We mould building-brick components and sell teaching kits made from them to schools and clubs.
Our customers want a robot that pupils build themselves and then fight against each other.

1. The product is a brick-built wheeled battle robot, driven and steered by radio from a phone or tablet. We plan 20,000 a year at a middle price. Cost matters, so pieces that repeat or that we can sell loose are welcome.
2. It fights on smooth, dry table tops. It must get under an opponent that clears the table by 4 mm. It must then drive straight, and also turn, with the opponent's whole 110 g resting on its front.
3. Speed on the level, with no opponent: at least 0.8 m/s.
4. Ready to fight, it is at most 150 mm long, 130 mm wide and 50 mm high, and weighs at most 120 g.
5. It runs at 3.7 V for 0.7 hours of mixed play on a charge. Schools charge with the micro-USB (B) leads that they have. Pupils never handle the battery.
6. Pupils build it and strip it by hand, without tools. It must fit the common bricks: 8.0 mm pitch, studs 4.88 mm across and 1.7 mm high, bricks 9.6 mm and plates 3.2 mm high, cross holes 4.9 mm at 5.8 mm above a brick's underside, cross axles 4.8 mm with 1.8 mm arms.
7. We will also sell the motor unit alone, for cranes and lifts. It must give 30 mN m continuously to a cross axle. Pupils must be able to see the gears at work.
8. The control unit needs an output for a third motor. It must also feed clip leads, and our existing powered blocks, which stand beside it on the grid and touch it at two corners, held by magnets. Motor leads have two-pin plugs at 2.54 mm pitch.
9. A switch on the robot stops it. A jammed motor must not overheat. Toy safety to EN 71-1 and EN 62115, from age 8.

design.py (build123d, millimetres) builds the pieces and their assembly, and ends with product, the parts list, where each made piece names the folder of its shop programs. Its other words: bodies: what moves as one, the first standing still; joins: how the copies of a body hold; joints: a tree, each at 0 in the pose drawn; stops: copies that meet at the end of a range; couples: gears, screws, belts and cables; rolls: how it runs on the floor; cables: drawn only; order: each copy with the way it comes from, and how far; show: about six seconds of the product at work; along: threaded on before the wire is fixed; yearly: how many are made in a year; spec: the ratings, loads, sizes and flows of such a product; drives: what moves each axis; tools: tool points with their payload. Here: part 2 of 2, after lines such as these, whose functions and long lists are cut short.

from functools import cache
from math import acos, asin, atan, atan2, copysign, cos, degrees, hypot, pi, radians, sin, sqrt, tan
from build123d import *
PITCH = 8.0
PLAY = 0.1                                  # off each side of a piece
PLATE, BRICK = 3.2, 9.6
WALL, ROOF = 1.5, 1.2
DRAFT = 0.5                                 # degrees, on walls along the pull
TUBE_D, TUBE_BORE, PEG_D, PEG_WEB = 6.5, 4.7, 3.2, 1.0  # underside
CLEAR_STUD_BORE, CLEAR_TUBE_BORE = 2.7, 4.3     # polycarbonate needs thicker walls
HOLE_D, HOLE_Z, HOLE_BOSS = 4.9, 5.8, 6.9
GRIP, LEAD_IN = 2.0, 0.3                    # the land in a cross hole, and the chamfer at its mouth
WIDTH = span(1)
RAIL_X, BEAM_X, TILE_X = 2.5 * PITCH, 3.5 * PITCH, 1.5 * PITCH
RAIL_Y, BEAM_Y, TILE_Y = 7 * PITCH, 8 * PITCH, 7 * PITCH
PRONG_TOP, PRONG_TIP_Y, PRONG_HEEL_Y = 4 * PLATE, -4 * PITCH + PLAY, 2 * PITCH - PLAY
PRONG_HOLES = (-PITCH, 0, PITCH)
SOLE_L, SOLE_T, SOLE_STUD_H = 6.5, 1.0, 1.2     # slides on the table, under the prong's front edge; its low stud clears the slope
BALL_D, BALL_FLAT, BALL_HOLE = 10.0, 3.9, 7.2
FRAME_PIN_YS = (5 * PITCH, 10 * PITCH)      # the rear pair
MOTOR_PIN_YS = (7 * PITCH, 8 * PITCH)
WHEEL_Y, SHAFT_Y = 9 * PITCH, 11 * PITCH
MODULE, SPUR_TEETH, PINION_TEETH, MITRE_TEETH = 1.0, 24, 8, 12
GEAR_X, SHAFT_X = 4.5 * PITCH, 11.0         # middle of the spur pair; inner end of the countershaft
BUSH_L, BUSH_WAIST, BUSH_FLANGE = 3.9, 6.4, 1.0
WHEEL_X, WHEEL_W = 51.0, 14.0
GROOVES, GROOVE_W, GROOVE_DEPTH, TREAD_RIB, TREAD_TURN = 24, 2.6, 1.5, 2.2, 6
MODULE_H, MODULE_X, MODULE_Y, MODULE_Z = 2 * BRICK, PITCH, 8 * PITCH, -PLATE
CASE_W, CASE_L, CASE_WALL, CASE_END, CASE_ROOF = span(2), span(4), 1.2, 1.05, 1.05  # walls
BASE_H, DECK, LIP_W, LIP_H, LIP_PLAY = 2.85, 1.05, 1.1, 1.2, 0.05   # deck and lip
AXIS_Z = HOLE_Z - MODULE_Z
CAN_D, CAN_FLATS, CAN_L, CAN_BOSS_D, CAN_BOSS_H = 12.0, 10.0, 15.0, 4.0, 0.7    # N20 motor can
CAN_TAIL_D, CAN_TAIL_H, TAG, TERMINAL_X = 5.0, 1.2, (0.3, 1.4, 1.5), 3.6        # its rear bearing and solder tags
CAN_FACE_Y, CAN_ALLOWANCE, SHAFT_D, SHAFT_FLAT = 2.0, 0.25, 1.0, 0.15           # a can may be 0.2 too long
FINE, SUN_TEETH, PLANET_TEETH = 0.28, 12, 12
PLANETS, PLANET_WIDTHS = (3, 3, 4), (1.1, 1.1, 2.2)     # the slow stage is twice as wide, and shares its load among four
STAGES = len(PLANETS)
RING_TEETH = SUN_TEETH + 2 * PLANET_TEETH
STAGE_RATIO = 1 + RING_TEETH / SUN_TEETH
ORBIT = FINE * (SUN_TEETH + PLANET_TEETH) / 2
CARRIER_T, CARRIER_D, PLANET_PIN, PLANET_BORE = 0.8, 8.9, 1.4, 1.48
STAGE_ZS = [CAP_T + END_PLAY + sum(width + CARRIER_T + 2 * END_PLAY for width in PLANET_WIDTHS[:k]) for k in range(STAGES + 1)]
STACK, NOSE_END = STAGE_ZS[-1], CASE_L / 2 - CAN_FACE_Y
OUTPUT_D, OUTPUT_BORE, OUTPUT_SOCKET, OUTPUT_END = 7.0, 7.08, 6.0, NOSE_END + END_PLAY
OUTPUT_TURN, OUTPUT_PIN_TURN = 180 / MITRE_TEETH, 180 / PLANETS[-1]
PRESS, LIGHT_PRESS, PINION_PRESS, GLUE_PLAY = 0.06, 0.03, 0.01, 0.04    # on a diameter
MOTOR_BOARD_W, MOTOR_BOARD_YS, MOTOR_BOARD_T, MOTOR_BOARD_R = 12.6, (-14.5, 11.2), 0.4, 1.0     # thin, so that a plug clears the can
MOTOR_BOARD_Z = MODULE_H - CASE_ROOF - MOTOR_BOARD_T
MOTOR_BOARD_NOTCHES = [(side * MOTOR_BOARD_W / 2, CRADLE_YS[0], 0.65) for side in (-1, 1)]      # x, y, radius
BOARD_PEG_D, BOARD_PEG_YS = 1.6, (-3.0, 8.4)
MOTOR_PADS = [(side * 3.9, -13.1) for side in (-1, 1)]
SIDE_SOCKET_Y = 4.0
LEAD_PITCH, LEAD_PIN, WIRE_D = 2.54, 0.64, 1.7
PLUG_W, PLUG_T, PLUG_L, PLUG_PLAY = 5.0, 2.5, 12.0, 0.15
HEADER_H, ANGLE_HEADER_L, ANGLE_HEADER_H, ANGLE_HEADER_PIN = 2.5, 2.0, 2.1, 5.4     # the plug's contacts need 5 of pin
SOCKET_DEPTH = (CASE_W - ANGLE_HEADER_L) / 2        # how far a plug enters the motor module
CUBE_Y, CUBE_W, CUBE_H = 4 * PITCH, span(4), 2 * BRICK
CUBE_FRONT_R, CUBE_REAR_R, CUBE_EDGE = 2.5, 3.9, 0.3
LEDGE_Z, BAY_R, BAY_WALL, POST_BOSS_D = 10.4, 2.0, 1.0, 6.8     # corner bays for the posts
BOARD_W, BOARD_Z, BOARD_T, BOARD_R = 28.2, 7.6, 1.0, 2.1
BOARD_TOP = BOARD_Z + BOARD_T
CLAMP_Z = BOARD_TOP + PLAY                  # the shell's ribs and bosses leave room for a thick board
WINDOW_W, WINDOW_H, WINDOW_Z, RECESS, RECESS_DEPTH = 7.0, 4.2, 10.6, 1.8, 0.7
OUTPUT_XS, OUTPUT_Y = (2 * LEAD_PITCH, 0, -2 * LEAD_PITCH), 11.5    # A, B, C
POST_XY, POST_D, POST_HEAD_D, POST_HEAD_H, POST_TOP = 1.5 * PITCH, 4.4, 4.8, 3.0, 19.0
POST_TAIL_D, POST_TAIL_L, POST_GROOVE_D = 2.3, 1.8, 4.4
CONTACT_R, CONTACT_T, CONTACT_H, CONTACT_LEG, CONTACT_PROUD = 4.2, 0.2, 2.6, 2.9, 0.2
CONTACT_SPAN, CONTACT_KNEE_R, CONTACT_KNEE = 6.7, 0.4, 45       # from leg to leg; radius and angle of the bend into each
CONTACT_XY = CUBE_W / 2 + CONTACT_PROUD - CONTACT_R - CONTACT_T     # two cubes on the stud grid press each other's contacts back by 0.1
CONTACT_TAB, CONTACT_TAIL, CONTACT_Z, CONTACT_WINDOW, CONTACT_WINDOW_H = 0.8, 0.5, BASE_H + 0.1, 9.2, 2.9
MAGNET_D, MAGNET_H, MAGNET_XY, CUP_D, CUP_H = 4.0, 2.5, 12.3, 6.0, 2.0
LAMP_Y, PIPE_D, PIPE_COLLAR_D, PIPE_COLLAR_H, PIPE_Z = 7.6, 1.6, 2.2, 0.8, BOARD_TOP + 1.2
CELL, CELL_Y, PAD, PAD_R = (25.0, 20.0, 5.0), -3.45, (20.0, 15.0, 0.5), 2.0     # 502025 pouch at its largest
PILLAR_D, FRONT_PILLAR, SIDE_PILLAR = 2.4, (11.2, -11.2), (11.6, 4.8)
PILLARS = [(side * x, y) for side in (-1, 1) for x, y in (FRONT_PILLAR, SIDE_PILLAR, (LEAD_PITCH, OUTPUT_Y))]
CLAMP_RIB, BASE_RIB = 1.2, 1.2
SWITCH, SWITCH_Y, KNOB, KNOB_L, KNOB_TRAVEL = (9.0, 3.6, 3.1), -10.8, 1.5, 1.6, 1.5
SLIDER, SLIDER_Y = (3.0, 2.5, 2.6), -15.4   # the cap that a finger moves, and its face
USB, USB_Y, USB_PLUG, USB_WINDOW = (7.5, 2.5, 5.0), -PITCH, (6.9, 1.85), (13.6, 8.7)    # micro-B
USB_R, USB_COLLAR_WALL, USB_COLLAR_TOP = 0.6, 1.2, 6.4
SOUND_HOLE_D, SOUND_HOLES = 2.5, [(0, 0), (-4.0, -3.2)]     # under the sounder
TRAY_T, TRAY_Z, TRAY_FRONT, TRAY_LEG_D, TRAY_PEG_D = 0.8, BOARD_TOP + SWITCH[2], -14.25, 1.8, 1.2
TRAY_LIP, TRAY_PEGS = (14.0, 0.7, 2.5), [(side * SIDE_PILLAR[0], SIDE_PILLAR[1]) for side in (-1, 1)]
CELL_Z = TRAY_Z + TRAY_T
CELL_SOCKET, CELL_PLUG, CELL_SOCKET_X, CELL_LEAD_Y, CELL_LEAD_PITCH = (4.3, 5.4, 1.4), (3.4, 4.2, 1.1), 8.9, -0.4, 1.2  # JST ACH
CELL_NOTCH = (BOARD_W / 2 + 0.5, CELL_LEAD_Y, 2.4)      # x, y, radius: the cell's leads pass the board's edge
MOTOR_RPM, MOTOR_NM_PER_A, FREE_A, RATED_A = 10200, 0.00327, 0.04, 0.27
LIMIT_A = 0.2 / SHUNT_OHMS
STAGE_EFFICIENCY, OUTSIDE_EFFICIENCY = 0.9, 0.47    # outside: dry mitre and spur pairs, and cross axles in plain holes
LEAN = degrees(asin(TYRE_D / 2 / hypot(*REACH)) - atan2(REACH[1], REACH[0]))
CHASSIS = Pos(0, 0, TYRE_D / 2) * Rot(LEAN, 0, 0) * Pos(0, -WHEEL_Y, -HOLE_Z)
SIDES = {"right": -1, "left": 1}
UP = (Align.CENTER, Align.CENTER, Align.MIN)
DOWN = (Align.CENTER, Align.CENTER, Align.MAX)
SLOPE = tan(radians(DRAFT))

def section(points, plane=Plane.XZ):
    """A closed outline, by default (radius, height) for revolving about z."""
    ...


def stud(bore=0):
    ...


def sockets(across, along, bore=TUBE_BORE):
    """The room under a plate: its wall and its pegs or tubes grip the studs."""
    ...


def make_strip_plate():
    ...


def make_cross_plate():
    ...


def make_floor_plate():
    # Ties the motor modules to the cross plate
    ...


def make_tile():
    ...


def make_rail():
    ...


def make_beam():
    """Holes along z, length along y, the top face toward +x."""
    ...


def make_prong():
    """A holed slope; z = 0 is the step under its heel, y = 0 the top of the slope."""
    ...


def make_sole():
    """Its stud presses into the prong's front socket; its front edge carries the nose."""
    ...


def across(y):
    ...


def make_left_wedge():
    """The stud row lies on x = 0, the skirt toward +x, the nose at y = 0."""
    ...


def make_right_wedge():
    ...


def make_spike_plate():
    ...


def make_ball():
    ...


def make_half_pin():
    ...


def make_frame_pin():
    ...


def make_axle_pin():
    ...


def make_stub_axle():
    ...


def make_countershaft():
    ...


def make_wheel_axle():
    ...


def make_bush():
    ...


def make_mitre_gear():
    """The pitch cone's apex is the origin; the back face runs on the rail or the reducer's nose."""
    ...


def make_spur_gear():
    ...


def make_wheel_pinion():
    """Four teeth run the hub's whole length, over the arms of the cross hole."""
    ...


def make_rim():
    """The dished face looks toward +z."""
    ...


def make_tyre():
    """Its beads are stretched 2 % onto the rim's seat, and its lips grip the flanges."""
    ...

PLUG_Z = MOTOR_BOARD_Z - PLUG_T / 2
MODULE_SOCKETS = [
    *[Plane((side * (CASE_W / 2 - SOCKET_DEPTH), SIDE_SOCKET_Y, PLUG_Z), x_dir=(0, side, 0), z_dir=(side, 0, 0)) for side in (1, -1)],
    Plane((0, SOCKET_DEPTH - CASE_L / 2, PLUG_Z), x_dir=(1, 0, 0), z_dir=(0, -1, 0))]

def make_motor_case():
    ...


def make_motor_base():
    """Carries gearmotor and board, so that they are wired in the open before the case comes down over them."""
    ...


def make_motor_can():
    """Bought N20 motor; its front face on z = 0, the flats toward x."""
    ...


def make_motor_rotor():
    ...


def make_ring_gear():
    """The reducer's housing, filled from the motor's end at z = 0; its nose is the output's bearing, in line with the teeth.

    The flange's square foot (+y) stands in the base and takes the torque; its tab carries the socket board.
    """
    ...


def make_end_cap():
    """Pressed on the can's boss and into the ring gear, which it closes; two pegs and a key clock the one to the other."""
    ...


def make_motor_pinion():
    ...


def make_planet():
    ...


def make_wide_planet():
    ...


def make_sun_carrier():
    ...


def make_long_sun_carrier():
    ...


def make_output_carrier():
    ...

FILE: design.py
def make_motor_board():
    with BuildPart() as part:
        with BuildSketch():
            with Locations((0, sum(MOTOR_BOARD_YS) / 2)):
                RectangleRounded(MOTOR_BOARD_W, MOTOR_BOARD_YS[1] - MOTOR_BOARD_YS[0], MOTOR_BOARD_R)
            with Locations([(0, y) for y in BOARD_PEG_YS]):
                Circle(BOARD_PEG_D / 2, mode=Mode.SUBTRACT)
            for x, y, radius in MOTOR_BOARD_NOTCHES:
                with Locations((x, y)):
                    Circle(radius, mode=Mode.SUBTRACT)
        extrude(amount=MOTOR_BOARD_T)
    return part.part


def make_angle_header():
    """Bought surface-mount header: pins along +z, the board on +y."""
    with BuildPart() as part:
        with Locations((0, (PLUG_T - ANGLE_HEADER_H) / 2)):
            Box(PLUG_W, ANGLE_HEADER_H, ANGLE_HEADER_L, align=DOWN)
        with GridLocations(LEAD_PITCH, 1, 2, 1):
            Box(LEAD_PIN, LEAD_PIN, ANGLE_HEADER_PIN, align=UP)
    return part.part


def make_through_header():
    """The same with pins to both sides: it serves the module's two side sockets."""
    with BuildPart() as part:
        add(make_angle_header())
        mirror(about=Plane.XY.offset(-ANGLE_HEADER_L / 2))
    return part.part


def make_plug():
    """Bought crimp housing: its mouth on z = 0, the wires out of its top."""
    with BuildPart() as part:
        Box(PLUG_W, PLUG_T, PLUG_L, align=UP)
        with GridLocations(LEAD_PITCH, 1, 2, 1):
            Box(LEAD_PIN - 0.02, LEAD_PIN - 0.02, 6.5, align=UP, mode=Mode.SUBTRACT)
        with Locations((0, 0, PLUG_L)), GridLocations(LEAD_PITCH, 1, 2, 1):
            Box(WIRE_D + 0.1, WIRE_D + 0.1, 2.5, align=DOWN, mode=Mode.SUBTRACT)
    return part.part


# ---------------------------------------------------------------- control cube

def cube_outline(z, inset=0.0):
    with BuildSketch(Plane.XY.offset(z)) as outline:
        Rectangle(CUBE_W - 2 * inset, CUBE_W - 2 * inset)
        fillet(outline.vertices().group_by(Axis.Y)[0], CUBE_FRONT_R - inset)
        fillet(outline.vertices().group_by(Axis.Y)[-1], CUBE_REAR_R - inset)
    return outline.sketch


def corner_bays(z, edge, radius):
    """The two rear corners beyond edge."""
    with BuildSketch(Plane.XY.offset(z)) as outline:
        with Locations([(side * (edge + PITCH), edge + PITCH) for side in (-1, 1)]):
            RectangleRounded(2 * PITCH, 2 * PITCH, radius)
    return outline.sketch


def make_cube_shell():
    ceiling, front = CUBE_H - ROOF, -CUBE_W / 2
    with BuildPart() as room:
        extrude(cube_outline(BASE_H, WALL), amount=ceiling - BASE_H, taper=DRAFT)
        under = LEDGE_Z - BAY_WALL                                      # the ledges clear the contacts' solder joints
        extrude(corner_bays(under, PITCH - BAY_WALL, BAY_R + BAY_WALL), amount=ceiling - under, taper=-DRAFT, mode=Mode.SUBTRACT)
        with Locations([(side * POST_XY, POST_XY, CLAMP_Z) for side in (-1, 1)]):       # bosses that hold the board's rear down
            Cylinder(POST_BOSS_D / 2, under - CLAMP_Z, align=UP, mode=Mode.SUBTRACT)
        with BuildSketch(Plane.XY.offset(CLAMP_Z)):                     # ribs that hold its front down
            with Locations([(side * (CUBE_W / 2 - WALL), FRONT_PILLAR[1]) for side in (-1, 1)]):
                Rectangle(2 * CLAMP_RIB + 0.6, CLAMP_RIB)
        extrude(amount=ceiling - CLAMP_Z, taper=-DRAFT, mode=Mode.SUBTRACT)
    with BuildPart() as part:
        extrude(cube_outline(BASE_H), amount=CUBE_H - BASE_H, taper=DRAFT)
        fillet(part.edges().group_by(Axis.Z)[-1], CUBE_EDGE)
        extrude(corner_bays(LEDGE_Z, PITCH, BAY_R), amount=CUBE_H - LEDGE_Z, taper=-DRAFT, mode=Mode.SUBTRACT)
        add(room.part, mode=Mode.SUBTRACT)
        extrude(corner_bays(BASE_H, CONTACT_WINDOW, 0.5), amount=CONTACT_WINDOW_H, mode=Mode.SUBTRACT)
        with Locations([(side * POST_XY, POST_XY, BOARD_TOP) for side in (-1, 1)]):
            Cylinder(POST_HEAD_D / 2 + PLAY, LEDGE_Z - BOARD_TOP, align=UP, mode=Mode.SUBTRACT)
        with Locations([(x, OUTPUT_Y, ceiling) for x in OUTPUT_XS]):
            Box(PLUG_T + 2 * PLUG_PLAY, PLUG_W + 2 * PLUG_PLAY, ROOF, align=UP, mode=Mode.SUBTRACT)
        with Locations((0, LAMP_Y, ceiling)):
            Cylinder(PIPE_D / 2, ROOF, align=UP, mode=Mode.SUBTRACT)
        with Locations((0, front, WINDOW_Z)):                           # the switch's window, in a bevelled finger recess
            Box(WINDOW_W, 2 * WALL + 1, WINDOW_H, mode=Mode.SUBTRACT)
        for y, more in ((front, RECESS), (front + RECESS_DEPTH, 0)):
            with BuildSketch(across(y)):
                with Locations((0, WINDOW_Z)):
                    Rectangle(WINDOW_W + 2 * more, WINDOW_H + 2 * more)
        loft(mode=Mode.SUBTRACT)
        with Locations((0, -PITCH / 2, CUBE_H)), GridLocations(PITCH, PITCH, 4, 3):
            add(stud())
    return part.part


def usb_outline(z, more=0.0):
    with BuildSketch(Plane.XY.offset(z)) as outline:
        with Locations((0, USB_Y)):
            RectangleRounded(USB[0] + 2 * more, USB[1] + 2 * more, USB_R + more)
    return outline.sketch


def make_cube_base():
    rib_l = CUBE_W / 2 - PITCH - (TUBE_D + CLEAR_TUBE_BORE) / 4
    with BuildPart() as part:
        extrude(cube_outline(0), amount=BASE_H)
        with BuildSketch():
            add(sockets(4, 4, CLEAR_TUBE_BORE))
            add(cube_outline(0, WALL), mode=Mode.INTERSECT)
            with PolarLocations(CUBE_W / 2 - rib_l / 2, 4), GridLocations(1, PITCH, 1, 3):      # ribs from the wall to the tubes
                Rectangle(rib_l, BASE_RIB, mode=Mode.SUBTRACT)
            with Locations((0, USB_Y)):                                 # room for the charging plug's body
                RectangleRounded(*USB_WINDOW, 0.4)
        extrude(amount=BASE_H - DECK, mode=Mode.SUBTRACT)
        with Locations(SOUND_HOLES):
            Cylinder(SOUND_HOLE_D / 2, BASE_H, align=UP, mode=Mode.SUBTRACT)
        # collar that grips the charging socket, so that a knock on the plug doesn't reach its solder
        extrude(usb_outline(BASE_H, USB_COLLAR_WALL), amount=USB_COLLAR_TOP - BASE_H, taper=DRAFT)
        tight, low = -LIGHT_PRESS / 2, BASE_H - DECK
        levels = ((low, LEAD_IN), (low + LEAD_IN, 0), (BOARD_Z - USB[2] + GRIP, 0), (USB_COLLAR_TOP, LEAD_IN / 2))
        loft([usb_outline(z, tight + more) for z, more in levels], ruled=True, mode=Mode.SUBTRACT)
        with BuildSketch(Plane.XY.offset(BASE_H)):                      # lip that locates the shell
            add(cube_outline(0, WALL + LIP_PLAY))
            with Locations((0, 0)):
                RectangleRounded(*[CUBE_W - 2 * (WALL + LIP_PLAY + LIP_W)] * 2, 0.5, mode=Mode.SUBTRACT)
            add(corner_bays(0, CONTACT_WINDOW - 3, 0.5), mode=Mode.SUBTRACT)
        extrude(amount=LIP_H)
        with Locations([(x, y, BASE_H) for x, y in PILLARS]):
            Cone(PILLAR_D / 2, PILLAR_D / 2 - 0.3, BOARD_Z - BASE_H, align=UP)
        with Locations([(side * MAGNET_XY, MAGNET_XY, BASE_H) for side in (-1, 1)]):    # magnet cups, which the contacts clear
            Cone(CUP_D / 2 + 2 * CUP_H * SLOPE, CUP_D / 2, CUP_H, align=UP)
            Cylinder((MAGNET_D + GLUE_PLAY) / 2, CUP_H, align=UP, mode=Mode.SUBTRACT)
    return part.part


CONTACT_PLACES = [Pos(side * CONTACT_XY, CONTACT_XY) * Rot(0, 0, -45 * side) for side in (-1, 1)]
CONTACT_HOLES = [tuple((place * Pos(hand * CONTACT_SPAN / 2, CONTACT_TAB / 2 - CONTACT_LEG)).position)[:2]
                 for place in CONTACT_PLACES for hand in (-1, 1)]
HEADER_HOLES = [(x, OUTPUT_Y + hand * LEAD_PITCH / 2) for x in OUTPUT_XS for hand in (-1, 1)]
USB_LEGS = [(side * 3.2, USB_Y + 0.5) for side in (-1, 1)]
POST_HOLE_D, LEAD_HOLE_D = POST_TAIL_D + 0.1, 1.0


def make_control_board():
    with BuildPart() as part:
        with BuildSketch():
            RectangleRounded(BOARD_W, BOARD_W, BOARD_R)
            with Locations([(side * POST_XY, POST_XY) for side in (-1, 1)]):
                Circle(POST_HOLE_D / 2, mode=Mode.SUBTRACT)
            with Locations(CONTACT_HOLES + HEADER_HOLES + USB_LEGS):
                Circle(LEAD_HOLE_D / 2, mode=Mode.SUBTRACT)
            with Locations(TRAY_PEGS):
                Circle(TRAY_PEG_D / 2, mode=Mode.SUBTRACT)
            with Locations(CELL_NOTCH[:2]):
                Circle(CELL_NOTCH[2], mode=Mode.SUBTRACT)
        extrude(amount=BOARD_T)
    return part.part


def post_profile():
    """(radius, height) of the headed post; its shoulder stands on z = 0."""
    tail, r, head, top = POST_TAIL_D / 2, POST_D / 2, POST_HEAD_D / 2, POST_TOP - BOARD_TOP
    return [(0, -POST_TAIL_L), (tail - 0.2, -POST_TAIL_L), (tail, 0.2 - POST_TAIL_L), (tail, 0), (r - 0.2, 0), (r, 0.2),
            (r, top - POST_HEAD_H - 0.4), (head, top - POST_HEAD_H), (head, top - 0.3), (head - 0.3, top), (0, top)]


POST_GROOVE = (POST_TOP - BOARD_TOP - 1.9, POST_TOP - BOARD_TOP - 1.3)


def make_post():
    with BuildPart() as part:
        revolve(section(post_profile()), Axis.Z)
        revolve(section([(r, z) for r, z in ((POST_GROOVE_D / 2, POST_GROOVE[0]), (POST_HEAD_D, POST_GROOVE[0]),
                                             (POST_HEAD_D, POST_GROOVE[1]), (POST_GROOVE_D / 2, POST_GROOVE[1]))]), Axis.Z, mode=Mode.SUBTRACT)
    return part.part


CONTACT_TAB_TOP = BOARD_TOP + CONTACT_TAIL - CONTACT_Z
CONTACT_NOSE = 180 - 2 * CONTACT_KNEE
# The short straight between nose and knee, which meets the next cube's contact
CONTACT_FLAT = ((CONTACT_SPAN - CONTACT_T) / 2 - CONTACT_KNEE_R) / sin(radians(CONTACT_KNEE)) - (CONTACT_R - CONTACT_KNEE_R) / tan(radians(CONTACT_KNEE))


def contact_outline(depth):
    """All that lies inside the strip, up to this depth into it from its inner face."""
    with BuildSketch() as outline:
        with BuildLine():
            nose = CenterArc((0, 0), CONTACT_R + depth, 90, CONTACT_NOSE / 2)
            flat = PolarLine(nose @ 1, CONTACT_FLAT, direction=nose % 1)
            knee = JernArc(flat @ 1, flat % 1, CONTACT_KNEE_R + depth, CONTACT_KNEE)
            Polyline(knee @ 1, ((knee @ 1).X, -CONTACT_LEG), (0, -CONTACT_LEG))
            mirror(about=Plane.YZ)
        make_face()
    return outline.sketch


def make_corner_contact():
    """A strip bent round the magnet's cup and clear of it, its nose toward +y.

    Its flanks stand out past the shell and spring on its two solder tabs; the stiff nose follows the shell's corner, which takes a knock.
    """
    with BuildPart() as part:
        extrude(contact_outline(CONTACT_T), amount=CONTACT_H)
        extrude(contact_outline(0), amount=CONTACT_H, mode=Mode.SUBTRACT)
        with Locations((0, CONTACT_TAB / 2 - CONTACT_LEG)), GridLocations(CONTACT_SPAN, 1, 2, 1):
            Box(CONTACT_T, CONTACT_TAB, CONTACT_TAB_TOP, align=UP)
    return part.part


def make_light_pipe():
    collar, top = CUBE_H - ROOF - PIPE_Z, CUBE_H - PIPE_Z
    r, big = (PIPE_D - GLUE_PLAY) / 2, PIPE_COLLAR_D / 2
    with BuildPart() as part:
        revolve(section([(0, 0), (r - 0.1, 0), (r + 0.05, collar - PIPE_COLLAR_H), (big, collar - PIPE_COLLAR_H), (big, collar),
                         (r, collar), (r, top - 0.2), (r - 0.2, top), (0, top)]), Axis.Z)
    return part.part


def make_cell_pad():
    with BuildPart() as part:
        with BuildSketch():
            RectangleRounded(*PAD[:2], PAD_R)
        extrude(amount=PAD[2])
    return part.part


def make_cell():
    with BuildPart() as part:
        Box(*CELL, align=UP)
        fillet(part.edges().filter_by(Axis.X), 1.2)
    return part.part


def make_cell_tray():
    """Carries the cell on the board; its floor and lip shut the pouch off from the switch's window. z = 0 is the board's top."""
    floor, rear = TRAY_Z - BOARD_TOP, CELL_Y + CELL[1] / 2
    with BuildPart() as part:
        with Locations(TRAY_PEGS):
            Cylinder((TRAY_PEG_D + PRESS) / 2, BOARD_T - PLAY, align=DOWN)
        chamfer(part.edges().group_by(Axis.Z)[0], LEAD_IN)
        with Locations([(side * x, y) for side in (-1, 1) for x, y in (FRONT_PILLAR, SIDE_PILLAR)]):
            Cone(TRAY_LEG_D / 2 - 0.05, TRAY_LEG_D / 2, floor, align=UP)
        with BuildSketch(Plane.XY.offset(floor)):
            with Locations((0, (TRAY_FRONT + rear) / 2)):
                RectangleRounded(CELL[0] + 2 * PLAY, rear - TRAY_FRONT, 0.5)
        extrude(amount=TRAY_T)
        with Locations((0, TRAY_FRONT, floor + TRAY_T)):
            Box(*TRAY_LIP, align=(Align.CENTER, Align.MIN, Align.MIN))
        with Locations((0, SLIDER_Y, WINDOW_Z - BOARD_TOP)):            # the switch cap slides under it
            Box(SLIDER[0] + 2 * (KNOB_TRAVEL + 2 * PLAY), 2 * (SLIDER[1] + 2 * PLAY), SLIDER[2] + 2 * PLAY, mode=Mode.SUBTRACT)
    return part.part


def make_cell_plug(less=0.0):
    """Bought, crimped on the cell's leads, which leave toward +x; a rib on one side keys it."""
    length, width, height = CELL_PLUG[0], CELL_PLUG[1] - less, CELL_PLUG[2]
    with BuildPart() as part:
        with Locations((CELL_SOCKET[0] / 2, 0, -CELL_SOCKET[2])):
            Box(length, width, height, align=(Align.MAX, Align.CENTER, Align.MIN))
            with Locations((-length / 2, width / 2)):
                Box(1.0, 0.6, height, align=UP)
    return part.part


def make_cell_socket():
    """Bought; it hangs under the board, and the plug is pressed up into it."""
    with BuildPart() as part:
        Box(*CELL_SOCKET, align=DOWN)
        add(make_cell_plug(PRESS), mode=Mode.SUBTRACT)
    return part.part


def make_magnet():
    with BuildPart() as part:
        Cylinder(MAGNET_D / 2, MAGNET_H, align=UP)
    return part.part


def make_header():
    """Bought upright header, standing on the board's top."""
    with BuildPart() as part:
        Box(2 * LEAD_PITCH, LEAD_PITCH, HEADER_H, align=UP)
        with Locations((0, 0, -2.5)), GridLocations(LEAD_PITCH, 1, 2, 1):
            Box(LEAD_PIN, LEAD_PIN, 2.5 + HEADER_H + 5.8, align=UP)
    return part.part


KNOB_TIP = SWITCH_Y - SWITCH[1] / 2 - KNOB_L - 0.05


def make_switch_body():
    """Bought slide switch, its knob toward -y."""
    with BuildPart() as part:
        Box(*SWITCH, align=UP)
        with Locations((0, -SWITCH[1] / 2, WINDOW_Z - BOARD_TOP)):
            Box(KNOB + 2 * KNOB_TRAVEL, 2 * KNOB_L, KNOB + PLAY, mode=Mode.SUBTRACT)
    return part.part


def make_switch_knob():
    with BuildPart() as part:
        with Locations((0, -SWITCH[1] / 2 - 0.05, WINDOW_Z - BOARD_TOP)):
            Box(KNOB, 2 * KNOB_L, KNOB)
    return part.part


def make_switch_cap():
    """Goes on the knob through the window once the cube is shut; its face on z = 0."""
    width, length, height = SLIDER
    with BuildPart() as part:
        Box(width, height, length, align=UP)
        fillet(part.edges().group_by(Axis.Z)[0], 0.3)
        with Locations((0, 0, KNOB_TIP - SLIDER_Y)):
            Box(KNOB + GLUE_PLAY, KNOB + GLUE_PLAY, length, align=UP, mode=Mode.SUBTRACT)
    return part.part


def make_usb_socket():
    """Bought upright micro-B receptacle, its mouth toward -z."""
    with BuildPart() as part:
        with BuildSketch():
            RectangleRounded(*USB[:2], USB_R)
        extrude(amount=-USB[2])
        with BuildSketch(Plane.XY.offset(-USB[2])):
            RectangleRounded(*USB_PLUG, 0.4)
            with Locations((0, 0.3)):
                Rectangle(5.0, 0.6, mode=Mode.SUBTRACT)
        extrude(amount=3.5, mode=Mode.SUBTRACT)
        with Locations([(x, y - USB_Y) for x, y in USB_LEGS]):
            Box(0.25, 0.7, BOARD_T, align=UP)
    return part.part


# ---------------------------------------------------------------- places

def at(x, y, z, turn=0):
    return CHASSIS * Pos(x, y, z) * Rot(0, 0, turn)


def outward(side, x, y, turn=0):
    """On a cross hole's axis, z pointing away from the robot's middle."""
    return CHASSIS * Pos(side * x, y, HOLE_Z) * Rot(0, 90 * side, 0) * Rot(0, 0, turn)


def inward(side, x, y, turn=0):
    return outward(-side, -x, y, turn)


def module(side):
    return at(side * MODULE_X, MODULE_Y, MODULE_Z)


def on_motor(side, z, turn=0):
    """On a motor's axis, z from the can's face toward the output."""
    return module(side) * Pos(0, CAN_FACE_Y, AXIS_Z) * Rot(-90, 0, 0) * Pos(0, 0, z) * Rot(0, 0, turn)


def planet_place(side, stage, k):
    return on_motor(side, STAGE_ZS[stage], k * 360 / PLANETS[stage]) * Pos(ORBIT, 0, 0)


CUBE = at(0, CUBE_Y, 0)
INNER_X, OUTER_X = RAIL_X - WIDTH / 2, RAIL_X + WIDTH / 2
APEX = SHAFT_Y - MODULE_Y - CAN_FACE_Y              # the mitre pair's apex, on the motor's axis
STUB_Z = OUTPUT_END - OUTPUT_SOCKET
LEAD_OUTPUTS = {-1: OUTPUT_XS[1], 1: OUTPUT_XS[0]}  # right motor on B, left motor on A


def cube_plug(side):
    return CUBE * Pos(LEAD_OUTPUTS[side], OUTPUT_Y, BOARD_TOP + HEADER_H) * Rot(0, 0, 90)


def motor_plug(side):
    return module(side) * MODULE_SOCKETS[side < 0].location


if __name__ == "__main__":
    sides = list(SIDES.values())
    rail, beam, prong, sole, strip, tile = make_rail(), make_beam(), make_prong(), make_sole(), make_strip_plate(), make_tile()
    spike_plate, ball, half_pin, axle_pin, frame_pin = make_spike_plate(), make_ball(), make_half_pin(), make_axle_pin(), make_frame_pin()
    stub, countershaft, wheel_axle, bush = make_stub_axle(), make_countershaft(), make_wheel_axle(), make_bush()
    mitre, spur, pinion, rim, tyre = make_mitre_gear(), make_spur_gear(), make_wheel_pinion(), make_rim(), make_tyre()
    case, base, can, rotor, ring, cap = make_motor_case(), make_motor_base(), make_motor_can(), make_motor_rotor(), make_ring_gear(), make_end_cap()
    sun, narrow_planet, wide_planet = make_motor_pinion(), make_planet(), make_wide_planet()
    first_carrier, second_carrier, output = make_sun_carrier(), make_long_sun_carrier(), make_output_carrier()
    motor_board, angle_header, through_header, header, plug = make_motor_board(), make_angle_header(), make_through_header(), make_header(), make_plug()
    post, contact, magnet = make_post(), make_corner_contact(), make_magnet()

    assembly = Compound(children=[
        *[at(s * RAIL_X, RAIL_Y, 0) * rail for s in sides],  # Rail
        *[outward(s, BEAM_X, BEAM_Y, 90 + 90 * s) * beam for s in sides],  # Beam
        *[at(s * RAIL_X, 0, 0) * prong for s in sides],  # Prong
        *[at(s * RAIL_X, PRONG_TIP_Y + SOLE_L / 2, -PLATE) * sole for s in sides],  # Sole
        at(-RAIL_X, 0, PRONG_TOP) * make_right_wedge(),  # Right wedge-1
        at(RAIL_X, 0, PRONG_TOP) * make_left_wedge(),  # Left wedge-1
        *[at(s * RAIL_X, 2 * PITCH, -PLATE) * strip for s in sides],  # Orange plate
        at(0, 9.5 * PITCH, MODULE_Z + MODULE_H, 90) * strip,  # Orange plate-3
        *[at(s * RAIL_X, CUBE_Y, BRICK) * strip for s in sides],  # Black plate
        at(0, 5 * PITCH, -PLATE, 90) * make_cross_plate(),  # Cross plate-1
        at(0, 6 * PITCH, -2 * PLATE) * make_floor_plate(),  # Floor plate-1
        *[at(s * TILE_X, TILE_Y, CUBE_H) * tile for s in sides],  # Tile
        *[inward(s, INNER_X, PITCH / 2) * spike_plate for s in sides],  # Spike plate
        *[outward(s, INNER_X, y, 20) * half_pin for s in sides for y in PRONG_HOLES[1:]],  # Half pin
        *[outward(s, INNER_X, y) * half_pin for s in sides for y in MOTOR_PIN_YS],  # Half pin
        *[inward(s, OUTER_X, PRONG_HOLES[0], 90) * axle_pin for s in sides],  # Axle pin
        *[outward(s, OUTER_X + BALL_FLAT + PLAY, PRONG_HOLES[0]) * ball for s in sides],  # Ball
        *[outward(s, BEAM_X - WIDTH / 2, y) * frame_pin for s in sides for y in FRAME_PIN_YS],  # Frame pin
        *[outward(s, INNER_X, WHEEL_Y) * wheel_axle for s in sides],  # Wheel axle
        *[outward(s, GEAR_X, WHEEL_Y) * pinion for s in sides],  # Wheel pinion
        *[outward(s, WHEEL_X - WHEEL_W / 2 - BUSH_L / 2, WHEEL_Y) * bush for s in sides],  # Bush
        *[outward(s, WHEEL_X, WHEEL_Y) * rim for s in sides],  # Rim
        *[outward(s, WHEEL_X, WHEEL_Y, s * TREAD_TURN) * tyre for s in sides],  # Tyre
        *[outward(s, SHAFT_X, SHAFT_Y) * countershaft for s in sides],  # Countershaft
        *[outward(s, GEAR_X, SHAFT_Y) * spur for s in sides],  # Spur gear
        *[outward(s, MODULE_X, SHAFT_Y) * mitre for s in sides],  # Mitre gear
        *[on_motor(s, APEX, OUTPUT_TURN) * Rot(180, 0, 0) * mitre for s in sides],  # Mitre gear
        *[on_motor(s, STUB_Z, OUTPUT_TURN) * stub for s in sides],  # Stub axle
        *[module(s) * case for s in sides],  # Motor case
        *[module(s) * base for s in sides],  # Motor base
        *[module(s) * Pos(0, 0, MOTOR_BOARD_Z) * motor_board for s in sides],  # Motor board
        *[module(s) * MODULE_SOCKETS[-1].location * angle_header for s in sides],  # Motor header
        *[module(s) * MODULE_SOCKETS[0].location * through_header for s in sides],  # Through header
        *[on_motor(s, 0) * can for s in sides],  # Motor can
        *[on_motor(s, 0) * rotor for s in sides],  # Motor rotor
        *[on_motor(s, 0) * ring for s in sides],  # Ring gear
        *[on_motor(s, STAGE_ZS[0]) * sun for s in sides],  # Motor pinion
        *[planet_place(s, stage, k) * narrow_planet for s in sides for stage in (0, 1) for k in range(PLANETS[stage])],  # Planet
        *[planet_place(s, 2, k) * wide_planet for s in sides for k in range(PLANETS[2])],  # Wide planet
        *[on_motor(s, STAGE_ZS[0]) * first_carrier for s in sides],  # Sun carrier
        *[on_motor(s, STAGE_ZS[1]) * second_carrier for s in sides],  # Long sun carrier
        *[on_motor(s, STAGE_ZS[2], OUTPUT_PIN_TURN) * output for s in sides],  # Output carrier
        *[on_motor(s, 0) * cap for s in sides],  # End cap
        CUBE * make_cube_shell(),  # Cube shell-1
        CUBE * make_cube_base(),  # Cube base-1
        CUBE * Pos(0, 0, BOARD_Z) * make_control_board(),  # Control board-1
        *[CUBE * Pos(s * POST_XY, POST_XY, BOARD_TOP) * post for s in sides],  # Post
        *[CUBE * place * Pos(0, 0, CONTACT_Z) * contact for place in CONTACT_PLACES],  # Corner contact
        *[CUBE * Pos(s * MAGNET_XY, MAGNET_XY, BASE_H) * magnet for s in sides],  # Magnet
        *[CUBE * Pos(x, OUTPUT_Y, BOARD_TOP) * Rot(0, 0, 90) * header for x in OUTPUT_XS],  # Output header
        CUBE * Pos(0, SWITCH_Y, BOARD_TOP) * make_switch_body(),  # Switch-1

        CUBE * Pos(0, SWITCH_Y, BOARD_TOP) * make_switch_knob(),  # Switch knob-1
        CUBE * Pos(0, SLIDER_Y, WINDOW_Z) * Rot(-90, 0, 0) * make_switch_cap(),  # Switch cap-1
        CUBE * Pos(0, USB_Y, BOARD_Z) * make_usb_socket(),  # USB socket-1
        CUBE * Pos(0, LAMP_Y, PIPE_Z) * make_light_pipe(),  # Light pipe-1
        CUBE * Pos(0, 0, BOARD_TOP) * make_cell_tray(),  # Cell tray-1
        CUBE * Pos(0, CELL_Y, CELL_Z) * make_cell(),  # Cell-1
        CUBE * Pos(0, CELL_Y, CELL_Z + CELL[2]) * make_cell_pad(),  # Cell pad-1
        CUBE * Pos(CELL_SOCKET_X, CELL_LEAD_Y, BOARD_Z) * make_cell_socket(),  # Cell socket-1
        CUBE * Pos(CELL_SOCKET_X, CELL_LEAD_Y, BOARD_Z) * make_cell_plug(),  # Cell plug-1
        *[cube_plug(s) * plug for s in sides],  # Plug
        *[motor_plug(s) * plug for s in sides],  # Plug
    ])


# ---------------------------------------------------------------- product

def point(place, x=0.0, y=0.0, z=0.0):
    return [round(v, 4) for v in (place * Pos(x, y, z)).position]


def way(x, y, z):
    """A direction given in the chassis frame."""
    return [round(v, 6) for v in Vector(x, y, z).rotate(Axis.X, LEAN)]


def copies(name, side, count=1):
    """One side's copies of a piece: the right side's are numbered first."""
    return [f"{name}-{count * (side > 0) + k + 1}" for k in range(count)]


def one(name, side, pair=0):
    return f"{name}-{2 * pair + (side > 0) + 1}"


def stage_planets(side, stage):
    if stage == STAGES - 1:
        return copies("Wide planet", side, PLANETS[stage])
    return copies("Planet", side, sum(PLANETS[:-1]))[sum(PLANETS[:stage]):sum(PLANETS[:stage + 1])]


def stage_carrier(side, stage):
    return one(("Sun carrier", "Long sun carrier", "Output carrier")[stage], side)


def put(names, direction, travel):
    return {"put": [names] if isinstance(names, str) else names, "from": way(*direction), "travel": travel}


def moulded(folder, material, finish):
    return {"folder": folder, "material": material, "finish": finish}


BLACK, ORANGE, GREY, DARK_GREY, NATURAL = "#17181b plastic", "#f7861c plastic", "#b4b8bc plastic", "#565c63 plastic", "#ecebe4 plastic"
POM = "acetal (POM)"
MOTOR = "N20 brushed DC motor 3.7 V, 10200 rpm, 0.04 A free, 0.71 A stalled"
SLIDE_SWITCH = "slide switch, two poles, on-off-on with detent, 6 V 0.3 A"
CELL_CONNECTOR = "JST ACH connector, three ways, 1.2 pitch, keyed, 2 A"
ABOVE, BELOW, BEHIND, AHEAD = (0, 0, 1), (0, 0, -1), (0, 1, 0), (0, -1, 0)

# The mitre pair is 1:1; the spur pair speeds up.
REDUCTION, SPEED_UP = STAGE_RATIO ** STAGES, SPUR_TEETH / PINION_TEETH


def wheel_torque(amps):
    """N m. The module gives 35 mN m at its rated current and 65 at the limit: 0.5 N of push from both tyres, and 0.9 N, beyond their grip."""
    return round(MOTOR_NM_PER_A * (amps - FREE_A) * REDUCTION * STAGE_EFFICIENCY ** STAGES * OUTSIDE_EFFICIENCY / SPEED_UP, 4)


pieces = {
    "Rail": moulded("rail", "ABS", BLACK),
    "Beam": moulded("beam", "ABS", BLACK),
    "Prong": moulded("prong", "ABS", BLACK),
    "Sole": {"folder": "sole", "material": "PTFE", "finish": "white plastic"},
    "Right wedge": moulded("right_wedge", "ABS", BLACK),
    "Left wedge": moulded("left_wedge", "ABS", BLACK),
    "Orange plate": moulded("strip_plate", "ABS", ORANGE),
    "Black plate": moulded("strip_plate", "ABS", BLACK),
    "Cross plate": moulded("cross_plate", "ABS", BLACK),
    "Floor plate": moulded("floor_plate", "ABS", BLACK),
    "Tile": moulded("tile", "ABS", BLACK),
    "Spike plate": moulded("spike_plate", "ABS", "#f4f4f0 plastic"),
    "Ball": moulded("ball", "ABS", "#e8141c plastic"),
    "Half pin": moulded("half_pin", POM, GREY),
    "Axle pin": moulded("axle_pin", POM, GREY),
    "Frame pin": moulded("frame_pin", POM, BLACK),
    "Wheel axle": moulded("wheel_axle", POM, GREY),
    "Countershaft": moulded("countershaft", POM, GREY),
    "Stub axle": moulded("stub_axle", POM, GREY),
    "Bush": moulded("bush", "ABS", GREY),
    "Wheel pinion": moulded("wheel_pinion", "PA6", DARK_GREY),
    "Spur gear": moulded("spur_gear", POM, DARK_GREY),
    "Mitre gear": moulded("mitre_gear", POM, GREY),
    "Rim": moulded("rim", "ABS", BLACK),
    "Tyre": moulded("tyre", "TPE", "black rubber"),
    "Motor case": moulded("motor_case", "PC", "clear"),
    "Motor base": moulded("motor_base", "PC", "clear"),
    "Ring gear": moulded("ring_gear", "nylon (PA12)", "clear"),
    "End cap": moulded("end_cap", "PA6", GREY),
    "Motor pinion": moulded("motor_pinion", POM, NATURAL),
    "Planet": moulded("planet", "PA6", NATURAL),
    "Wide planet": moulded("wide_planet", "PA6", NATURAL),
    "Sun carrier": moulded("sun_carrier", POM, NATURAL),
    "Long sun carrier": moulded("long_sun_carrier", POM, NATURAL),
    "Output carrier": moulded("output_carrier", "PBT-GF30", NATURAL),      # it runs in clear nylon and carries nylon planets
    "Motor board": {"folder": "motor_board", "material": "FR4", "finish": "green plastic"},
    "Motor can": {"bought": MOTOR, "material": "steel", "finish": "zinc steel", "grams": 5.4},
    "Motor rotor": {"bought": MOTOR, "material": "steel", "finish": "steel", "grams": 0.1},
    "Motor header": {"bought": "pin header 1 x 2, 2.54 pitch, lying, surface mount, 3 A", "material": "PA6", "finish": "black plastic", "grams": 0.08},
    "Through header": {"bought": "pin header 1 x 2, 2.54 pitch, lying, surface mount, double ended, 3 A", "material": "PA6", "finish": "black plastic", "grams": 0.12},
    "Cube shell": moulded("cube_shell", "ABS", "#0a8ff0 plastic"),
    "Cube base": moulded("cube_base", "PC", "clear"),
    "Light pipe": moulded("light_pipe", "PC", "clear"),
    "Control board": {"folder": "control_board", "material": "FR4", "finish": "green plastic"},
    "Post": {"folder": "post", "material": "brass C260", "finish": "nickel"},
    "Corner contact": {"folder": "corner_contact", "material": "phosphor bronze", "finish": "nickel"},
    "Cell pad": {"folder": "cell_pad", "material": "foam", "finish": "white foam"},
    # The pouch is aluminium laminate round the cell's layers
    "Cell": {"bought": "lithium polymer pouch cell 502025, 3.7 V 200 mAh 10 C, with thermistor", "material": "aluminium", "finish": "aluminium", "grams": 4.6},
    "Cell tray": moulded("cell_tray", "PA6", BLACK),
    "Cell socket": {"bought": f"header of a {CELL_CONNECTOR}", "material": "PA6", "finish": NATURAL, "grams": 0.04},
    "Cell plug": {"bought": f"plug of a {CELL_CONNECTOR}", "material": "PA6", "finish": NATURAL, "grams": 0.03},
    "Magnet": {"bought": "MAGNET 4x2.5"},
    "Output header": {"bought": "pin header 1 x 2, 2.54 pitch, upright, 3 A", "material": "PA6", "finish": "black plastic", "grams": 0.1},
    "Switch": {"bought": SLIDE_SWITCH, "material": "steel", "finish": "steel", "grams": 0.3},
    "Switch knob": {"bought": SLIDE_SWITCH, "material": "PA6", "finish": "black plastic", "grams": 0.02},
    "Switch cap": moulded("switch_cap", "PA6", BLACK),
    "USB socket": {"bought": "micro-USB B receptacle, upright, 5 V 1.8 A", "material": "stainless steel 304", "finish": "steel", "grams": 0.3},
    "Plug": {"bought": "crimp plug 1 x 2, 2.54 pitch, 3 A", "material": "PA6", "finish": "black plastic", "grams": 0.25},
}

bodies, joints, couples, drives = {"chassis": []}, [], [], []
joins, order, cables = [], [], []


def hinge(name, on, members, place, axis):
    bodies[name] = members
    joints.append({"name": name, "type": "hinge", "on": on, "moves": name, "at": point(place), "axis": way(*axis)})


def mesh(follows, drive, ratio, *between):
    couples.append({"follows": follows, "drive": drive, "ratio": ratio, "between": list(between)})


def join(kind, first, *others):
    joins.extend([first, other, kind] for other in others)


# Drive train of each side, from the wheel back to the rotor
for hand, s in SIDES.items():
    wheel, shaft, out = f"{hand} wheel", f"{hand} countershaft", f"{hand} output"
    hinge(wheel, "chassis", [one(n, s) for n in ("Wheel axle", "Wheel pinion", "Bush", "Rim", "Tyre")], outward(s, RAIL_X, WHEEL_Y), (1, 0, 0))
    hinge(shaft, "chassis", [one(n, s) for n in ("Countershaft", "Spur gear", "Mitre gear")], outward(s, RAIL_X, SHAFT_Y), (1, 0, 0))
    hinge(out, "chassis", [one("Output carrier", s), one("Stub axle", s), one("Mitre gear", s, 1)], on_motor(s, (STACK + NOSE_END) / 2), BEHIND)
    mesh(shaft, wheel, -1 / SPEED_UP, one("Spur gear", s), one("Wheel pinion", s))
    mesh(out, shaft, s, one("Mitre gear", s, 1), one("Mitre gear", s))
    carried = out
    for stage in reversed(range(STAGES)):
        planets = stage_planets(s, stage)
        for k, name in enumerate(planets):
            planet_body = f"{hand} planet {stage + 1}{'abcd'[k]}"
            hinge(planet_body, carried, [name], planet_place(s, stage, k) * Pos(0, 0, PLANET_WIDTHS[stage] / 2), BEHIND)
            mesh(planet_body, carried, -RING_TEETH / PLANET_TEETH, name, one("Ring gear", s))
        if stage:
            sun_body, members, place = f"{hand} carrier {stage}", [stage_carrier(s, stage - 1)], on_motor(s, STAGE_ZS[stage] - CARRIER_T / 2)
        else:
            sun_body, members, place = f"{hand} rotor", [one("Motor pinion", s), one("Motor rotor", s)], on_motor(s, -CAN_L / 2)
        hinge(sun_body, "chassis", members, place, BEHIND)
        mesh(sun_body, carried, STAGE_RATIO, members[0], planets[0])
        carried = sun_body
    drives.append({"joint": wheel, "by": [one("Motor can", s), one("Motor rotor", s)], "speed": round(6 * MOTOR_RPM / REDUCTION * SPEED_UP), "brake": False,
                   "rated": wheel_torque(RATED_A), "peak": wheel_torque(LIMIT_A)})

bodies["switch"] = ["Switch knob-1", "Switch cap-1"]
joints.append({"name": "switch", "type": "slide", "on": "chassis", "moves": "switch", "at": point(CUBE, 0, SWITCH_Y - SWITCH[1] / 2, WINDOW_Z),
               "axis": [1, 0, 0], "range": [-KNOB_TRAVEL, KNOB_TRAVEL], "holds_by": ["Switch knob-1", "Switch-1"]})

# The modules, as the factory builds them. Each carrier takes its planets in the open, pins upward, and is lowered into the ring gear
# with a twist, the slow stage first. The board's two wires are soldered to the motor's tags on the open base.
for hand, s in SIDES.items():
    headers = [one("Motor header", s), one("Through header", s)]
    order += [{"group": f"{hand} stage {stage + 1}", "steps": [{"put": [stage_carrier(s, stage)]}, put(stage_planets(s, stage), AHEAD, 4)]}
              for stage in range(STAGES)]
    order += [
        {"group": f"{hand} motor", "steps": [{"put": [one("Motor can", s), one("Motor rotor", s)]}, put(one("End cap", s), BEHIND, 5),
                                             put(one("Motor pinion", s), BEHIND, 4)]},
        {"group": f"{hand} gearmotor", "steps": [{"put": [one("Ring gear", s)]}, *[put(f"@{hand} stage {stage}", AHEAD, 16) for stage in range(STAGES, 0, -1)],
                                                 put(f"@{hand} motor", AHEAD, 5)]},
        {"group": f"{hand} socket board", "steps": [{"put": [one("Motor board", s)]}, put(headers, BELOW, 5)]},
        {"group": f"{hand} module", "steps": [{"put": [one("Motor base", s)]}, put(f"@{hand} gearmotor", ABOVE, 18),
                                              put(f"@{hand} socket board", ABOVE, 5), put(one("Motor case", s), ABOVE, 18)]}]
    join("press", one("Motor pinion", s), one("Motor rotor", s))
    join("press", one("End cap", s), one("Motor can", s), one("Ring gear", s))
    join("press", one("Motor board", s), one("Motor case", s))
    join("solder", one("Motor board", s), *headers)
    join("weld", one("Motor base", s), one("Motor case", s))

# The cube. The cell is taped to its tray and plugged in while the board is still open on both sides; the shell comes down last.
HEADERS, POSTS, CONTACTS = [f"Output header-{k}" for k in (1, 2, 3)], ["Post-1", "Post-2"], ["Corner contact-1", "Corner contact-2"]
order += [
    {"group": "electronics", "steps": [{"put": ["Control board-1"]}, put(["Switch-1", "Switch knob-1"], ABOVE, 6), put(["USB socket-1", "Cell socket-1"], BELOW, 6),
                                       put(HEADERS, ABOVE, 6), put(POSTS, ABOVE, 6), put(CONTACTS, BELOW, 6),
                                       put("Cell tray-1", ABOVE, 12), put("Cell-1", ABOVE, 9), put("Cell pad-1", ABOVE, 4), put("Cell plug-1", BELOW, 6)]},
    {"group": "lid", "steps": [{"put": ["Cube shell-1"]}, put("Light pipe-1", BELOW, 20)]},
    {"group": "cube", "steps": [{"put": ["Cube base-1"]}, put(["Magnet-1", "Magnet-2"], ABOVE, 6), put("@electronics", ABOVE, 8),
                                put("@lid", ABOVE, 20), put("Switch cap-1", AHEAD, 5)]}]
join("solder", "Control board-1", "Switch-1", "USB socket-1", "Cell socket-1", *HEADERS, *POSTS, *CONTACTS)
join("press", "Cell tray-1", "Control board-1")
join("press", "Cell plug-1", "Cell socket-1")
join("press", "USB socket-1", "Cube base-1")
join("glue", "Cube base-1", "Magnet-1", "Magnet-2")
join("glue", "Cube shell-1", "Light pipe-1")
join("glue", "Cell-1", "Cell tray-1", "Cell pad-1")
join("glue", "Switch cap-1", "Switch knob-1")
join("glue", "Cube base-1", "Cube shell-1")

for hand, s in SIDES.items():
    outside, inside = (s, 0, 0), (-s, 0, 0)
    spike_pins, motor_pins, frame_pins = copies("Half pin", s, 2), [f"Half pin-{5 + 2 * (s > 0) + k}" for k in (0, 1)], copies("Frame pin", s, 2)
    order += [
        {"group": f"{hand} side", "steps": [
            {"put": [one("Rail", s)]}, put(motor_pins, inside, 12), put(frame_pins, outside, 12), put(one("Beam", s), outside, 12),
            put(one("Wheel axle", s), inside, 45), put(one("Wheel pinion", s), outside, 28), put(one("Countershaft", s), outside, 36),
            put(one("Mitre gear", s), inside, 10), put(one("Spur gear", s), outside, 16)]},
        {"group": f"{hand} fork", "steps": [
            {"put": [one("Prong", s)]}, put(one("Sole", s), BELOW, 4), put(spike_pins, inside, 12), put(one("Spike plate", s), inside, 6),
            put(one("Axle pin", s), outside, 12), put(one("Ball", s), outside, 12)]},
        {"group": f"{hand} tyred rim", "steps": [{"put": [one("Rim", s)]}, put(one("Tyre", s), outside, 18)]}]
    join("snap", one("Rail", s), *motor_pins, *frame_pins)
    join("snap", one("Beam", s), *frame_pins)
    join("snap", one("Prong", s), *spike_pins, one("Axle pin", s))
    join("press", one("Prong", s), one("Sole", s))
    join("press", one("Motor case", s), *motor_pins, "Orange plate-3")
    join("press", one("Spike plate", s), *spike_pins)
    join("press", one("Ball", s), one("Axle pin", s))
    join("press", one("Wheel axle", s), one("Wheel pinion", s), one("Bush", s), one("Rim", s))
    join("press", one("Tyre", s), one("Rim", s))
    join("press", one("Countershaft", s), one("Spur gear", s), one("Mitre gear", s))
    join("press", one("Stub axle", s), one("Output carrier", s), one("Mitre gear", s, 1))
    join("press", one("Rail", s), "Cross plate-1", one("Orange plate", s), one("Black plate", s))
    join("press", one("Prong", s), one("Orange plate", s))
    join("press", f"{hand.capitalize()} wedge-1", one("Prong", s), one("Black plate", s))
    join("press", one("Tile", s), "Cube shell-1", "Orange plate-3")
    join("press", "Floor plate-1", one("Motor base", s))
    join("press", one("Plug", s), HEADERS[s < 0])
    join("press", one("Plug", s, 1), one("Through header", s))
join("press", "Cross plate-1", "Cube base-1", "Floor plate-1")

order += [{"put": ["Orange plate-3"]}, put("@right module", BELOW, 8), put("@left module", BELOW, 8),
          put(["Stub axle-1", "Stub axle-2"], BEHIND, 10), put(["Mitre gear-3", "Mitre gear-4"], BEHIND, 14),
          *[put(f"@{hand} side", (s, 0, 0), 12) for hand, s in SIDES.items()],
          put("Cross plate-1", BELOW, 6), put("Floor plate-1", BELOW, 6), put("@cube", ABOVE, 26)]
for hand, s in SIDES.items():
    order += [put(one("Orange plate", s), BELOW, 6), put(f"@{hand} fork", ABOVE, 26),
              put(one("Black plate", s), ABOVE, 16), put(f"{hand.capitalize()} wedge-1", ABOVE, 14),
              put(one("Bush", s), (s, 0, 0), 20), put(f"@{hand} tyred rim", (s, 0, 0), 18),
              put(one("Plug", s), ABOVE, 14), put(one("Plug", s, 1), (s, 0, 0), 8)]
order.append(put(["Tile-1", "Tile-2"], ABOVE, 8))


def cable(d, finish, *stations):
    """Stations: a point and the way on from it, in the chassis frame."""
    cables.append({"d": d, "finish": finish, "through": [["chassis", point(CHASSIS, *p), way(*w)] for p, w in stations]})


# Supply and loads
#   VBAT  3.7 V (4.2 full), 2 A at most: the cell, by its three wires and keyed plug, through a 1.5 A resettable fuse and the
#         protection pair on the control board.
#   VM    VBAT behind a 4 A transistor, whose gate the slide switch works; the middle position cuts this rail, and is the stop.
#         Three DRV8833 bridges with dead time, braking and short-circuit and heat cut-outs. Each limits its current to 0.47 A,
#         in a stall and on reversing: 0.93 A for this robot, 1.4 A for all three.
#   2V8   regulator on VM, 15 mA: radio controller, lamp and sounder.
#   VBUS  5 V 0.15 A from the micro-USB socket: charger, which watches the cell's thermistor.
#   Left motor (0.27 A rated): bridge A, header A, blue and orange lead, the module's outer socket, its board, two short wires.
#   Right motor: the same from bridge B. Bridge C is spare. Posts and corner contacts follow A. No brakes or encoders.
#   Jammed motor: the controller reads each bridge's shunt, in both working positions of the switch, and cuts an output that stays
#         at the limit for 2 s. Behind that, a 0.35 A resettable fuse over the motor's brush end opens as the module warms up.
PLUG_TOP = BOARD_TOP + HEADER_H + PLUG_L
PLUG_END = MODULE_X + CASE_W / 2 - SOCKET_DEPTH + PLUG_L
LOOP_X = RAIL_X + 6                         # how far the lead loops out over the rail
UNDER_TILE = CUBE_H - WIRE_D / 2 - 0.05     # the tiles hold the leads down between two rows of studs
for s in SIDES.values():
    x0, low = LEAD_OUTPUTS[s], MODULE_Z + PLUG_Z
    for k, finish in ((-1, "#f59a62 plastic"), (1, "#1272d6 plastic")):
        y0, y1, y2 = CUBE_Y + OUTPUT_Y + k * LEAD_PITCH / 2, MODULE_Y + k * WIRE_D / 2, MODULE_Y + SIDE_SOCKET_Y + k * LEAD_PITCH / 2
        aside = -k * s * WIRE_D / 2
        cable(WIRE_D, finish,
              ((x0, y0, PLUG_TOP - 1.5), ABOVE),
              ((x0, y0, PLUG_TOP), ABOVE),
              ((x0 + aside, y0 + 4.5 - k, PLUG_TOP + 1.9), (0, 1, -0.1)),
              ((s * 3.0 + 0.4 * x0 + aside, 55.5, 20.2), (0.3 * s, 1, -0.4)),
              ((s * 6.3 + 0.7 * aside, 61.0 + 0.6 * k, UNDER_TILE + 0.3), (s, 0.8, -0.4)),
              ((s * TILE_X, y1, UNDER_TILE), (s, 0, 0)),
              ((s * (2 * PITCH + 1), y1 + 0.5, UNDER_TILE - 1.0), (s, 0.25, -0.3)),
              ((s * (LOOP_X - 3.2), y2 + 0.6, low + 2.7), (s, 0.45, -0.1)),
              ((s * LOOP_X, y2 + 1.0, low + 1.2), (0, -0.4, -1)),
              ((s * PLUG_END, y2, low), (-s, 0, 0)),
              ((s * (PLUG_END - 1.5), y2, low), (-s, 0, 0)))
    for (px, py), finish in zip(MOTOR_PADS, ("black plastic", "red plastic")):
        tx, ty = s * MODULE_X + TERMINAL_X * (1 if px > 0 else -1), MODULE_Y + CAN_FACE_Y - CAN_L - TAG[2] / 2
        cable(0.6, finish, ((tx, ty, HOLE_Z + 0.7), ABOVE), ((tx, ty, HOLE_Z + 5), ABOVE),
              ((s * MODULE_X + px, MODULE_Y + py, MODULE_Z + MOTOR_BOARD_Z), (0, 0.6, 1)))
for k, finish in ((1, "red plastic"), (0, "black plastic"), (-1, "white plastic")):
    y, down = CUBE_Y + CELL_LEAD_Y + k * CELL_LEAD_PITCH, BOARD_W / 2 - 0.4
    cable(0.7, finish, ((CELL[0] / 2, y, CELL_Z + CELL[2] / 2), (1, 0, -0.7)), ((down, y, CELL_Z), BELOW), ((down, y, BOARD_TOP + 0.3), BELOW),
          ((CELL_SOCKET_X + CELL_SOCKET[0] / 2, y, BOARD_Z - CELL_SOCKET[2] + CELL_PLUG[2] / 2), (-1, 0, 0)))

product = {
    "name": "Brick-built wedge battle robot",
    "yearly": 20000,
    "pieces": pieces,
    "bodies": bodies,
    "joins": joins,
    "joints": joints,
    "stops": [{"joint": "switch", "at": end, "between": ["Switch knob-1", "Switch-1"]} for end in (-KNOB_TRAVEL, KNOB_TRAVEL)],
    "couples": couples,
    "drives": drives,
    "tools": [{"on": one("Prong", s), "at": point(CHASSIS, s * RAIL_X, PRONG_TIP_Y, 0), "payload_kg": 0.055} for s in SIDES.values()],
    "rolls": {"along": [0, -1, 0], "wheels": [[f"{hand} wheel", one("Tyre", s)] for hand, s in SIDES.items()]},
    "cables": cables,
    "order": order,
    "show": [{"move": {"switch": -KNOB_TRAVEL}, "seconds": 0.6}, {"move": {"roll": 160}, "seconds": 1.6}, {"move": {"roll": -60}, "seconds": 1.6},
             {"move": {"roll": 220}, "seconds": 1.2}, {"move": {"roll": 0}, "seconds": 1.4}],
    "spec": {"size": [116, 131, 43.2], "grams": 105, "volts": 3.7, "watts": 0.9, "run_hours": 0.7},
}
